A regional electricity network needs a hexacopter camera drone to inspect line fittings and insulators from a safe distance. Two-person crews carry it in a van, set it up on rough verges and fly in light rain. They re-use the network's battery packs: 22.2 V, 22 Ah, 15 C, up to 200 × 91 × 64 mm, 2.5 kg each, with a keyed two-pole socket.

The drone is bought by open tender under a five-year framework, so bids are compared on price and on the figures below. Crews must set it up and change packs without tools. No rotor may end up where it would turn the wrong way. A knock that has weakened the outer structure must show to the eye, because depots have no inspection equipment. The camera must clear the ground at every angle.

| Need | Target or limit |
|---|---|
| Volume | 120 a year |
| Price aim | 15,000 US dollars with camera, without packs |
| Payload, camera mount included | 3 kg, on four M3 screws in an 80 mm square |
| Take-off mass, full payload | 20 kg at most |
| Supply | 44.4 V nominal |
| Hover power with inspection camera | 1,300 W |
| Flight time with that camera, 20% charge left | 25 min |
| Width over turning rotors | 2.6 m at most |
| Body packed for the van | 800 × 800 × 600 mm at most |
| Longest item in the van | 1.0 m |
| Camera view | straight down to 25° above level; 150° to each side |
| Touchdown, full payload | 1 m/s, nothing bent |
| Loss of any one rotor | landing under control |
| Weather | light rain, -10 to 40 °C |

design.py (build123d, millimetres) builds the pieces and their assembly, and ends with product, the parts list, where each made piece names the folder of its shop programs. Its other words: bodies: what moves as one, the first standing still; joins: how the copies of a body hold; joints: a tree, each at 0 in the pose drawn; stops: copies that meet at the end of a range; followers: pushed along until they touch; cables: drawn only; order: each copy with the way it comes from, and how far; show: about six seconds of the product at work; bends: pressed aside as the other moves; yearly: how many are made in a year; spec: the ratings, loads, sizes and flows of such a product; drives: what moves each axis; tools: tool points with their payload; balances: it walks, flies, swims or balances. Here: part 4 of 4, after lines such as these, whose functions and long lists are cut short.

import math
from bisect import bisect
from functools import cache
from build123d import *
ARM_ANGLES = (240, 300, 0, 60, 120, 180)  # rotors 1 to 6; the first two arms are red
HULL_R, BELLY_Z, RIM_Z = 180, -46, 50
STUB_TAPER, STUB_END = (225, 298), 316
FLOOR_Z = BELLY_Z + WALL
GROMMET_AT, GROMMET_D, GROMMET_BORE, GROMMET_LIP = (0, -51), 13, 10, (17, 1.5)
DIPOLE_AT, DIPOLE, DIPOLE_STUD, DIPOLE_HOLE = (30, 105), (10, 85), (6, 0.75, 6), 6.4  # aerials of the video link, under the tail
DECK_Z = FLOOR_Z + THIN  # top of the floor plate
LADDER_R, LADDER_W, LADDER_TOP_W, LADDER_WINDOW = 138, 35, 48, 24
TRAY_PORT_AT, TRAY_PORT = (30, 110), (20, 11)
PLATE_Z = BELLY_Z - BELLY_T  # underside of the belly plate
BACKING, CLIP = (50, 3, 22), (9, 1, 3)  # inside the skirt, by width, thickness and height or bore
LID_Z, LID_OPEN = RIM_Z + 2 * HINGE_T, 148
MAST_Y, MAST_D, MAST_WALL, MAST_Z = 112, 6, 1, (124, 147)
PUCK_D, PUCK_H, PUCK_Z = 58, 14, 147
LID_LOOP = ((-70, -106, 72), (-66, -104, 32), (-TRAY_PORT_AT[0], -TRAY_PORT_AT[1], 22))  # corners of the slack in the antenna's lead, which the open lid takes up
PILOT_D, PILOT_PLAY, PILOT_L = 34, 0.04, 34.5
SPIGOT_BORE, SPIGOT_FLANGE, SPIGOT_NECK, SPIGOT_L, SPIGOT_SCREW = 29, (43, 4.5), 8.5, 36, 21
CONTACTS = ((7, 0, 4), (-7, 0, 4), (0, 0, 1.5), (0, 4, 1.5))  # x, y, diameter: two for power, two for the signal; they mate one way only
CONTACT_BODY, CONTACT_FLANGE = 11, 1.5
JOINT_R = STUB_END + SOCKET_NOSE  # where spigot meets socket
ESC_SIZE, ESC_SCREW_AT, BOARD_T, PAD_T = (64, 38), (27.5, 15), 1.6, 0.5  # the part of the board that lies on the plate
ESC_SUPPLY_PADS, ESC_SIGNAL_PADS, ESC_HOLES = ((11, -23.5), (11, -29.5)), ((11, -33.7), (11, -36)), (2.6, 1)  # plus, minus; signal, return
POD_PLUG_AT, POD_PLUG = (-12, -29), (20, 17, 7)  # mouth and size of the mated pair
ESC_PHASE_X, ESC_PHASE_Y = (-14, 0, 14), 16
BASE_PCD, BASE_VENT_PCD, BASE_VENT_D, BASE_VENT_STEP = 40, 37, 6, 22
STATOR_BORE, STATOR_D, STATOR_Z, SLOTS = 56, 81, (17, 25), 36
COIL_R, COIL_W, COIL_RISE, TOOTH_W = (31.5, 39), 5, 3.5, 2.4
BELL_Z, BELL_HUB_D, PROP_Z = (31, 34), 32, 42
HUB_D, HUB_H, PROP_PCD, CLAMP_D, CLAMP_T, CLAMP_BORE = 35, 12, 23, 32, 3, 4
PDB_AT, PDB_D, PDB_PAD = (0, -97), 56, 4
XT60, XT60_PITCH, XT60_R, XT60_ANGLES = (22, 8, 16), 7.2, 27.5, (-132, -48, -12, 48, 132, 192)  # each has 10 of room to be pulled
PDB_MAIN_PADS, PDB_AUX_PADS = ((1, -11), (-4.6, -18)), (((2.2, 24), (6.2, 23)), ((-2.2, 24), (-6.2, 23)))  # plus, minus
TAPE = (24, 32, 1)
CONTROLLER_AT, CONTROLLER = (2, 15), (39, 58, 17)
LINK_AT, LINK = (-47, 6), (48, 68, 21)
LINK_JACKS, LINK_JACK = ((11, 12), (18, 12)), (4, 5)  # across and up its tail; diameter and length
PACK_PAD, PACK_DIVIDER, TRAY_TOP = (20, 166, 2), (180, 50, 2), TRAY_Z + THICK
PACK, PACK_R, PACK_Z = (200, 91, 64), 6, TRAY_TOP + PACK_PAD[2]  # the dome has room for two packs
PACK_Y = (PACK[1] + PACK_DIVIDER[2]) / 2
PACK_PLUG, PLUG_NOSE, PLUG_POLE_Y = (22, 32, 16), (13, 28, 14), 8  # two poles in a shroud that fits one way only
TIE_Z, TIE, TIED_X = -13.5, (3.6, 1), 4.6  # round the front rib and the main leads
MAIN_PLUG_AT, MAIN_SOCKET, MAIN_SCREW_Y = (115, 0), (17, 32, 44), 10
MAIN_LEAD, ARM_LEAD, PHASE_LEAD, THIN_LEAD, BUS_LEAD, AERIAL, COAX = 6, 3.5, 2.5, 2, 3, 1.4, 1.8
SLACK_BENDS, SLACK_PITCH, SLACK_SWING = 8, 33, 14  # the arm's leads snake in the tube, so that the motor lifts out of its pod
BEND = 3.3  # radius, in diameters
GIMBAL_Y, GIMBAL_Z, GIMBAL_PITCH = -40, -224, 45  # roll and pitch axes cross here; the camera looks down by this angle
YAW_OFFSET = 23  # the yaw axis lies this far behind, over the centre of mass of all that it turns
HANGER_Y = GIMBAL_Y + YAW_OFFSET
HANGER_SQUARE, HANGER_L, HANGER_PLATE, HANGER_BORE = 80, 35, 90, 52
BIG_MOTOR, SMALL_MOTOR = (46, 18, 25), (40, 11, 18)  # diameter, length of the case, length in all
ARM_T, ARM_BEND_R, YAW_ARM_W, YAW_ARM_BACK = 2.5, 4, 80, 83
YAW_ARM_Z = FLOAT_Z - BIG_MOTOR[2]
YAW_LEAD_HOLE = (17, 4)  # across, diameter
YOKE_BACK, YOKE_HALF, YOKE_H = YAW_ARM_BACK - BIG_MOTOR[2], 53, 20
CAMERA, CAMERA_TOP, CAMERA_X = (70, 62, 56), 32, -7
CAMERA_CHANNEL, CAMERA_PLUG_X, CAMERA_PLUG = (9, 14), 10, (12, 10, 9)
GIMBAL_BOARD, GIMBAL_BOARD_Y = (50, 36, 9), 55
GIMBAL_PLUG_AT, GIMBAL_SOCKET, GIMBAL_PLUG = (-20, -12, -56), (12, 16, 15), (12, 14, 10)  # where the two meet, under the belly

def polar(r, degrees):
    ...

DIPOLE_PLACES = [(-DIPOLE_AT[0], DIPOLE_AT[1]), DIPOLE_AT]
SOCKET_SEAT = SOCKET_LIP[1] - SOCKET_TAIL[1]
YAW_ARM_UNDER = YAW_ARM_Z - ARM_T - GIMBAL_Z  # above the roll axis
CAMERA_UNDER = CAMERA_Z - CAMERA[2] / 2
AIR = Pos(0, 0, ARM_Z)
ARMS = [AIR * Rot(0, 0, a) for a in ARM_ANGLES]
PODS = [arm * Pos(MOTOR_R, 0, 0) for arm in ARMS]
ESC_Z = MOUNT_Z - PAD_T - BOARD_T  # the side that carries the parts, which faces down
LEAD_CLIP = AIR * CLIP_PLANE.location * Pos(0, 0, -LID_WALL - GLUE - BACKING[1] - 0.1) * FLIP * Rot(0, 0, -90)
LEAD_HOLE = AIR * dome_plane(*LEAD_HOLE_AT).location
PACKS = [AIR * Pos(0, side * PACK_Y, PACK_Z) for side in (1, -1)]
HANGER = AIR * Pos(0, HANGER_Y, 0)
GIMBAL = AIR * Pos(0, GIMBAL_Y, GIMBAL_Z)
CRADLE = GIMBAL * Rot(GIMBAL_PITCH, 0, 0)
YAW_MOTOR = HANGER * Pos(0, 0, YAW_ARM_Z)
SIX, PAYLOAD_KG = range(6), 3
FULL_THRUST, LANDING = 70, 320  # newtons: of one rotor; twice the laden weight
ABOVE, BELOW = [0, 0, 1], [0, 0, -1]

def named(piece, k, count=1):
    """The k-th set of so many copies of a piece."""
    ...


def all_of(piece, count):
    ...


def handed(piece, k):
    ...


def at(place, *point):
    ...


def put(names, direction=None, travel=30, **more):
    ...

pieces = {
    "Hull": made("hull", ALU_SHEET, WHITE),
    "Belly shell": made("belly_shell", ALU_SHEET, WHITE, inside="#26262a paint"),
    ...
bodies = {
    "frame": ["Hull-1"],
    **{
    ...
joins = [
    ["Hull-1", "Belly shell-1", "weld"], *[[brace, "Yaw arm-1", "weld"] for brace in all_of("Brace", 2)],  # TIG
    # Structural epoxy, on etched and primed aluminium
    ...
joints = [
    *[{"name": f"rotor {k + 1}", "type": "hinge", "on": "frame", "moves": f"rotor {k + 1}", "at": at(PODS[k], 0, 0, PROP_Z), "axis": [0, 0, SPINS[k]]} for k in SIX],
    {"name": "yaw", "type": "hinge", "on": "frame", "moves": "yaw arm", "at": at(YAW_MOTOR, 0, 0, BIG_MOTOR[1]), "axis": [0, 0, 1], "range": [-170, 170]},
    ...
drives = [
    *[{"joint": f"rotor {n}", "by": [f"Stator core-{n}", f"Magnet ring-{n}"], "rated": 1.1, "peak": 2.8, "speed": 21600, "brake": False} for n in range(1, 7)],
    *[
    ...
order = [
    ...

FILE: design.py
    *[put(handed("Propeller", k), ABOVE) for k in SIX], put(all_of("Propeller clamp", 6), ABOVE), put(all_of("Propeller screw", 24), ABOVE),
]


def on(body, place, *corners):
    return [(body, (place * Pos(*corner)).position) for corner in corners]


def inside(*corners, side=1):
    """Corners in the hull; side -1 mirrors them to the left."""
    return on("frame", AIR, *[(side * x, y, z) for x, y, z in corners])


def lead(d, colour, corners):
    """A cable that runs straight from corner to corner, and is bent round each."""
    ways = [(b - a).normalized() for (_, a), (_, b) in zip(corners, corners[1:])]
    through = [(*corners[0], ways[0])]
    for (body, corner), before, after in zip(corners[1:], ways, ways[1:]):
        half = math.radians(before.get_angle(after)) / 2
        reach, middle = BEND * d * math.tan(half), corner + (after - before).normalized() * BEND * d * (1 / math.cos(half) - 1)
        through += [(body, corner - before * reach, before), (body, middle, (before + after).normalized()), (body, corner + after * reach, after)]
    through.append((*corners[-1], ways[-1]))
    return {"d": d, "finish": f"{colour} rubber", "through": [[body, list(point), list(heading)] for body, point, heading in through]}


PDB_TOP, LEAD_Z = FLOOR_Z + PDB_PAD + BOARD_T, -13  # thin leads cross the hull at LEAD_Z, over the units and under the tray
RECEPTACLE_R, PLUG_R = STUB_END + SOCKET_SEAT, JOINT_R - PILOT_L + CONTACT_BODY
HULL_RUNS = {  # by the bearing of a right-hand arm: its plug, the corners of its power pair, then the start and corners of its throttle lead
    300: (-48, [(43, -145)], 14, [(14, 70), (31, 60), (31, -32), (62, -84)]),
    0: (-12, [(80, -114), (112, -50), (150, -18)], 10, [(10, 76), (45, 62), (110, 14)]),
    60: (48, [(40.2, -52.4), (75.5, -52.4), (75.5, 50), (74, 90)], 6, [(6, 76), (35, 86), (56, 118)]),
}


def slack(arm, z):
    """From the arm's plug out of the spigot, then from side to side along the tube."""
    start = JOINT_R + SPIGOT_L + 15
    bends = [(start + (k + 0.7) * SLACK_PITCH, SLACK_SWING * (-1) ** k, z) for k in range(SLACK_BENDS)]
    return on("frame", arm, (PLUG_R, 0, z), (start, 0, z), *bends)


def to_pod_plug(y, z, pad_y):
    """Through the bracket, down between its prongs, round the screws' heads, and up into the plug on the speed controller."""
    mouth, level = POD_PLUG_AT[0], ESC_Z - POD_PLUG[2] / 2
    return (-75, y, z), (-46, y, z), (-32, y, 2 * z - 12), (mouth - 13 - y, -pad_y, level), (mouth, -pad_y, level)


def arm_leads(k):
    """From the distributor and the flight controller to the receptacle; from the plug to the speed controller; from there to the winding."""
    arm, pod, side = ARMS[k], PODS[k], 1 if ARM_ANGLES[k] in HULL_RUNS else -1
    bearing = ARM_ANGLES[k] if side > 0 else (180 - ARM_ANGLES[k]) % 360
    plug, power_run, pin_x, signal_run = HULL_RUNS[bearing]
    start, leads = Vector(PDB_AT) + Vector(polar(XT60_R + XT60[0], plug)), []
    for colour, pole, (_, pad_y) in zip(("red", "black"), (1, -1), ESC_SUPPLY_PADS):
        low, z = PDB_TOP + (XT60[2] + pole * XT60_PITCH) / 2, pole * CONTACTS[0][0]
        run = inside(*[(x, y, low) for x, y in [(start.X, start.Y), *power_run]], side=side)
        leads.append(lead(ARM_LEAD, colour, run + on("frame", arm, (190, -9 * side, z - 8), (235, 0, z), (RECEPTACLE_R, 0, z))))
        leads.append(lead(ARM_LEAD, colour, slack(arm, z) + on("frame", pod, (-110, 0, z), *to_pod_plug(-2 * pole, -3.5, pad_y))))
    socket_z, socket_y, shift = DECK_Z + TAPE[2] + CONTROLLER[2] / 2, CONTROLLER_AT[1] + CONTROLLER[1] / 2 + 14, CONTROLLER_AT[0] * side
    run = inside((pin_x + shift, socket_y, socket_z), (signal_run[0][0] + shift, signal_run[0][1], socket_z), *[(x, y, LEAD_Z) for x, y in signal_run[1:]], side=side)
    leads.append(lead(THIN_LEAD, "orange", run + on("frame", arm, (190, 9 * side, 0), (260, 0, 0), (RECEPTACLE_R, 0, 0))))
    leads.append(lead(THIN_LEAD, "orange", slack(arm, 0) + on("frame", pod, (-110, 0, 0), *to_pod_plug(4.5, -0.7, ESC_SIGNAL_PADS[0][1] - 1))))
    for x in ESC_PHASE_X:
        y, z = -math.sqrt((COIL_R[0] + 1) ** 2 - x * x), ESC_Z - PHASE_LEAD / 2
        leads.append(lead(PHASE_LEAD, "black", on("frame", pod, (x, -ESC_PHASE_Y, z), (x, y, z), (x, y, STATOR_Z[0] - COIL_RISE - 0.5))))
    return leads

def to_distributor(pole, z):
    """Round the corner of the front pack, down the front rib, and flat onto the pad."""
    (x, y), tied, rib, flat = PDB_MAIN_PADS[pole], TIED_X * (-1) ** pole, MAIN_LEAD / 2 - LADDER_R, PDB_TOP + MAIN_LEAD / 2
    return inside((105.5, -99, z), (58, -105, z), (tied, rib, z), (tied, rib, flat), (PDB_AT[0] + x, PDB_AT[1] + y, flat))


def aux_leads(pads, height, *run):
    """A thin pair from the distributor up to that height and on to a converter; the second wire keeps its distance."""
    return [
        lead(THIN_LEAD, colour, inside((x, PDB_AT[1] + y, PDB_TOP), (x, PDB_AT[1] + y, height + 2.5 * k), *[(u, v, w + 2.5 * k) for u, v, w in run]))
        for k, (colour, (x, y)) in enumerate(zip(("red", "blue"), pads))
    ]


def to_gimbal_socket(x, y):
    """Down through the grommet, and aft into the socket."""
    (across, mouth, z), down = GIMBAL_PLUG_AT, GROMMET_AT[1] + y + 1
    return inside((x, down, -28 - 3 * y), (x, down, z - y), (across + 1.6 * x, mouth - GIMBAL_SOCKET[1] - 8, z - y), (across + 1.6 * x, mouth - GIMBAL_SOCKET[1], z - y))


def from_gimbal_plug(x, y):
    """In a loop to the hollow yaw shaft, down it, and up into the gimbal's controller."""
    (across, mouth, z), under, board = GIMBAL_PLUG_AT, YAW_ARM_Z - ARM_T - GIMBAL_BOARD[2], GIMBAL_BOARD_Y - YAW_OFFSET - 8
    tail, turn = mouth + GIMBAL_PLUG[1], mouth + GIMBAL_PLUG[1] + 18 + 1.6 * x
    loop = inside((across - 1.6 * x, tail, z - y), (across - 1.6 * x, turn, z - y), (x, turn, z - y), (x, HANGER_Y + y, z - y))
    return loop + on("yaw arm", HANGER, (x, y, under - 12), (3 * x, board, under - 12), (3 * x, board, under))


def through_roll(x, z):
    """From the gimbal's controller through a window of the yaw arm, then forward through the hollow roll shaft."""
    board_z, back = YAW_ARM_UNDER - GIMBAL_BOARD[2], YAW_ARM_BACK + ARM_T
    return on("yaw arm", GIMBAL, (x + 6, 62, board_z), (x + 6, 62, 100), (x, 70, 62), (x, back + 10, 48), (0, back + 14 - z, z)) + on("yoke", GIMBAL, (0, YOKE_BACK - 10, z))


def gimbal_motor_leads(colour, side):
    """To the yaw, roll and pitch motors. side -1: the three phases; 1: the encoder."""
    z, across, front = 1.1 * (side - 1), side * YAW_LEAD_HOLE[0], GIMBAL_BOARD_Y - GIMBAL_BOARD[1] / 2 - YAW_OFFSET
    return [
        lead(THIN_LEAD, colour, on("yaw arm", YAW_MOTOR, (across, front, -9.5), (across, 0, -9.5), (across, 0, 0))),
        lead(THIN_LEAD, colour, on("yaw arm", GIMBAL, (1.5 * side, 69, YAW_ARM_UNDER - GIMBAL_BOARD[2]), (1.5 * side, 69, BIG_MOTOR[0] / 2))),
        lead(THIN_LEAD, colour, through_roll(1.5 * side - 29.5, z) + on("yoke", GIMBAL, (47, YOKE_BACK - 12, z), (47, SMALL_MOTOR[0] / 2, z))),
    ]


def from_pack(k, pole, x):
    """Out of a pack's plug (1 plus, -1 minus), and along the pack's top to x."""
    y, z = pole * PLUG_POLE_Y, PACK[2] + PACK_PLUG[2] / 2
    return on("frame", PACKS[k], (PACK_PLUG[0] / 2, y, z), (x, y, z))


def to_dipole(jack, place, *run):
    """From a jack on the video link's tail, over the receiver, and down into the aerial's stud."""
    x, y, z = LINK_AT[0] + jack[0], LINK_AT[1] + LINK[1] / 2 + LINK_JACK[1], DECK_Z + TAPE[2] + jack[1]
    return lead(COAX, "black", inside((x, y, z), (x, y + 12, z), *run, (*place, -24), (*place, BELLY_Z + DIPOLE_STUD[2])))


PLUG_X, PLUG_Y, PLUG_Z, OUTER_POLE_Y = MAIN_PLUG_AT[0], MAIN_SOCKET[1] / 2, TRAY_TOP + 10, PACK_Y + PLUG_POLE_Y
GIMBAL_CORES = ((1.6, 1.6), (0, 0), (-1.6, -1.6))  # plus, minus, video and commands
CLIP_EYE = (CLIP[0], 0, CLIP[2] / 2 + CLIP[1])
CHANNEL_X, CAMERA_LEAD_Z = CAMERA[0] / 2 - CAMERA_CHANNEL[0] + THIN_LEAD, CAMERA_UNDER - CAMERA_PLUG[2] / 2

# Battery rail, 44.4 V (50.4 full), 29 A in hover and 182 A for the seconds of full thrust: two packs in series, each by one keyed two-pole plug of 200 A.
#   The link runs from one plug to the other, so no way of plugging shorts or reverses a pack. The main plug, 200 A, breaks the plus lead and stops all drives.
#   8 AWG silicone lead to the distributor, whose clamp holds surges under 83 V; all that hangs on the rail bears 90 V or more for that time.
#   From each of its six plugs, behind a 40 A fuse of its own, a 14 AWG pair, 30 A, through the arm's connector to the plug on the speed controller.
#   Rotors 1 to 6: the speed controller in each pod, which limits itself to 30 A by its shunt, by three 16 AWG phase leads. It senses the windings, so there is no encoder or brake. Its direction is set at the works, by the hand of its motor plate.
#   Its throttle and return come from outputs 1 to 6 of the flight controller, by a two-core lead through the same plugs; current and temperature are reported back on it.
#   Yaw mix, rotors 1 to 6: -0.5, +0.5, +0.25, -1, +1, -0.25 of thrust, which gives no roll, pitch or lift with this order of spins.
#   A mix for the loss of each of rotors 1, 2, 3 and 6 is stored too; the current reported by the speed controllers calls it up.
#   Power module and regulator each have their own 4 A fuse on the distributor, so a fault in the payload leaves the flight controller running.
# 5 V rail, 3 A, from the power module: the flight controller, which feeds and reads the receiver and the satellite antenna by a lead each.
# 12 V rail, 5 A, from the regulator: the video link, 0.7 A, and the gimbal's controller, 4 A, by a red and black pair through the gimbal's plug and the yaw shaft.
#   Yaw, roll and pitch motors with their encoders: outputs 1 to 3 of the gimbal's controller, 1.5 A, each by a three-core phase lead and an encoder lead.
#   Camera and its gyro: one lead through the roll and pitch shafts to its plug; video and commands pass on by a lead of their own to the video link.
#   The video link feeds its two aerials under the tail by a coaxial lead each.
cables = [
    lead(MAIN_LEAD, "red", from_pack(0, 1, PLUG_X) + inside((PLUG_X, OUTER_POLE_Y, PLUG_Z), (PLUG_X, PLUG_Y, PLUG_Z))),
    lead(MAIN_LEAD, "black", from_pack(0, -1, 55) + from_pack(1, 1, 55)[::-1]),
    lead(MAIN_LEAD, "red", inside((PLUG_X, -PLUG_Y, PLUG_Z), (PLUG_X, -36, PLUG_Z), (105.5, -68, 21)) + to_distributor(0, 21)),
    lead(MAIN_LEAD, "black", from_pack(1, -1, 113) + inside((106, -OUTER_POLE_Y, 29)) + to_distributor(1, 29)),
    to_dipole(LINK_JACKS[0], DIPOLE_PLACES[0]),
    to_dipole(LINK_JACKS[1], DIPOLE_PLACES[1], (-22, 92, -24)),
    *[cable for k in SIX for cable in arm_leads(k)],
    *aux_leads(PDB_AUX_PADS[0], -28, (14, -56, -30), (26, -36, -38), (42, -36, -38)),
    *aux_leads(PDB_AUX_PADS[1], -20, (12, -62, -20), (27, -30, -24), (27, 14, -39), (41, 14, -39)),
    lead(BUS_LEAD, "black", inside((41, 35, -36), (21.5, 35, -36))),
    lead(BUS_LEAD, "black", inside((-17.5, 20, -30), (-23, 20, -30))),
    lead(BUS_LEAD, "red", inside((42, -20, -36), (-23, -20, -36))),
    lead(THIN_LEAD, "black", inside((2, 44, -36), (2, 80, -36))),
    lead(
        BUS_LEAD, "black",
        on("lid", AIR, (0, MAST_Y - PUCK_D / 2 - 2, PUCK_Z + 3), (2, MAST_Y - PUCK_D / 2, PUCK_Z - 6)) + on("lid", LEAD_HOLE, (0, 0, 11), (0, 0, -14)) + on("lid", AIR, (30, -95, 100))
        + on("lid", LEAD_CLIP, (CLIP_EYE[0], 30, CLIP_EYE[2] + 3), (CLIP_EYE[0], 10, CLIP_EYE[2]), (CLIP_EYE[0], -14, CLIP_EYE[2]))
        + inside(*LID_LOOP, (-TRAY_PORT_AT[0], -TRAY_PORT_AT[1], -16), (-12, -50, -16), (-10, -30, -28), (-10, -14, -28)),
    ),
    lead(THIN_LEAD, "red", inside((42, -28, -35), (20, -28, -35)) + to_gimbal_socket(*GIMBAL_CORES[0])),
    lead(THIN_LEAD, "black", inside((42, -25, -35), (12, -25, -35)) + to_gimbal_socket(*GIMBAL_CORES[1])),
    lead(THIN_LEAD, "black", inside((-30, -28, -28), (-30, -40, -28)) + to_gimbal_socket(*GIMBAL_CORES[2])),
    *[lead(THIN_LEAD, colour, from_gimbal_plug(*core)) for colour, core in zip(("red", "black", "black"), GIMBAL_CORES)],
    *gimbal_motor_leads("red", -1),
    *gimbal_motor_leads("black", 1),
    lead(
        THIN_LEAD, "black",
        through_roll(-25, 2.2) + on("yoke", GIMBAL, (35, YOKE_BACK - 9, 14), (63.5, 44, 14), (63.5, 0, 0))
        + on("camera", CRADLE * Pos(CAMERA_X, 0, 0), (CHANNEL_X, 0, 0), (CHANNEL_X, 0, CAMERA_LEAD_Z), (CAMERA_PLUG_X + CAMERA_PLUG[0] / 2, 0, CAMERA_LEAD_Z)),
    ),
    # The receiver's two aerials leave by the grommet and hang in the open, where the hull does not screen them
    *[
        lead(AERIAL, "grey", inside((1, 80, -33), (1, 70, -33), (1, 54, -18), (2, GROMMET_AT[1] - 3, -18), (2, GROMMET_AT[1] - 3, PLATE_Z - 9), (30, -90, PLATE_Z - 9), *tail, side=side))
        for side, tail in ((1, [(76, -130, -58), (56, -140, -73), (43, -140, -93)]), (-1, [(160, -155, -62), (170, -160, -106), (181, -160, -135), (201, -160, -162)]))
    ],
]


def flying(turns, **gimbal):
    return {**{f"rotor {n}": 360 * turns for n in range(1, 7)}, **gimbal}


product = {
    "name": "Hexacopter camera drone",
    "yearly": 120,
    "pieces": pieces,
    "bodies": bodies,
    "joins": joins,
    "joints": joints,
    "stops": [{"joint": "lid", "at": LID_OPEN, "between": ["Lid buffer-1", "Hull-1"]}],  # the open lid lies there by its weight
    "followers": [{"joint": "loop", "between": ["Latch loop-1", "Latch keeper-1", *named("Latch screw", 1, 2), "Lid-1", "Latch base-1", "Hull-1"], "toward": -1}],
    "bends": [["Latch loop-1", "Latch keeper-1"]],
    "drives": drives,
    "tools": [{"on": "Belly plate-1", "at": at(AIR, 0, 0, PLATE_Z), "payload_kg": PAYLOAD_KG}],
    "balances": True,  # it flies
    "cables": cables,
    "order": order,
    "show": [
        {"move": flying(1, pitch=GIMBAL_PITCH), "seconds": 1.2},
        {"move": flying(4, yaw=100, roll=20, pitch=10), "seconds": 1.5, "steady": True},
        {"move": flying(9, yaw=-100, roll=-20, pitch=GIMBAL_PITCH - 90), "seconds": 2.2, "steady": True},
        {"move": flying(12, yaw=0, roll=0, pitch=0), "seconds": 1.4, "steady": True},
    ],
    "spec": {
        "grams": 12700,
        "volts": 44.4,
        "watts": 1300,
        "mates": [["Belly plate-1", f"holes {HANGER_SQUARE}"], ["Bell-1", f"PCD {PROP_PCD}"], ["Motor base-1", f"PCD {BASE_PCD}"]],
        "loads": [
            {"on": "Bell-3", "newtons": FULL_THRUST, "way": ABOVE, "at": at(PODS[2], 0, 0, PROP_Z)},
            {"on": "Hull-1", "newtons": LANDING, "way": BELOW},
            {"on": "Belly plate-1", "newtons": 2 * 9.81 * PAYLOAD_KG, "way": BELOW},
        ],
    },
}
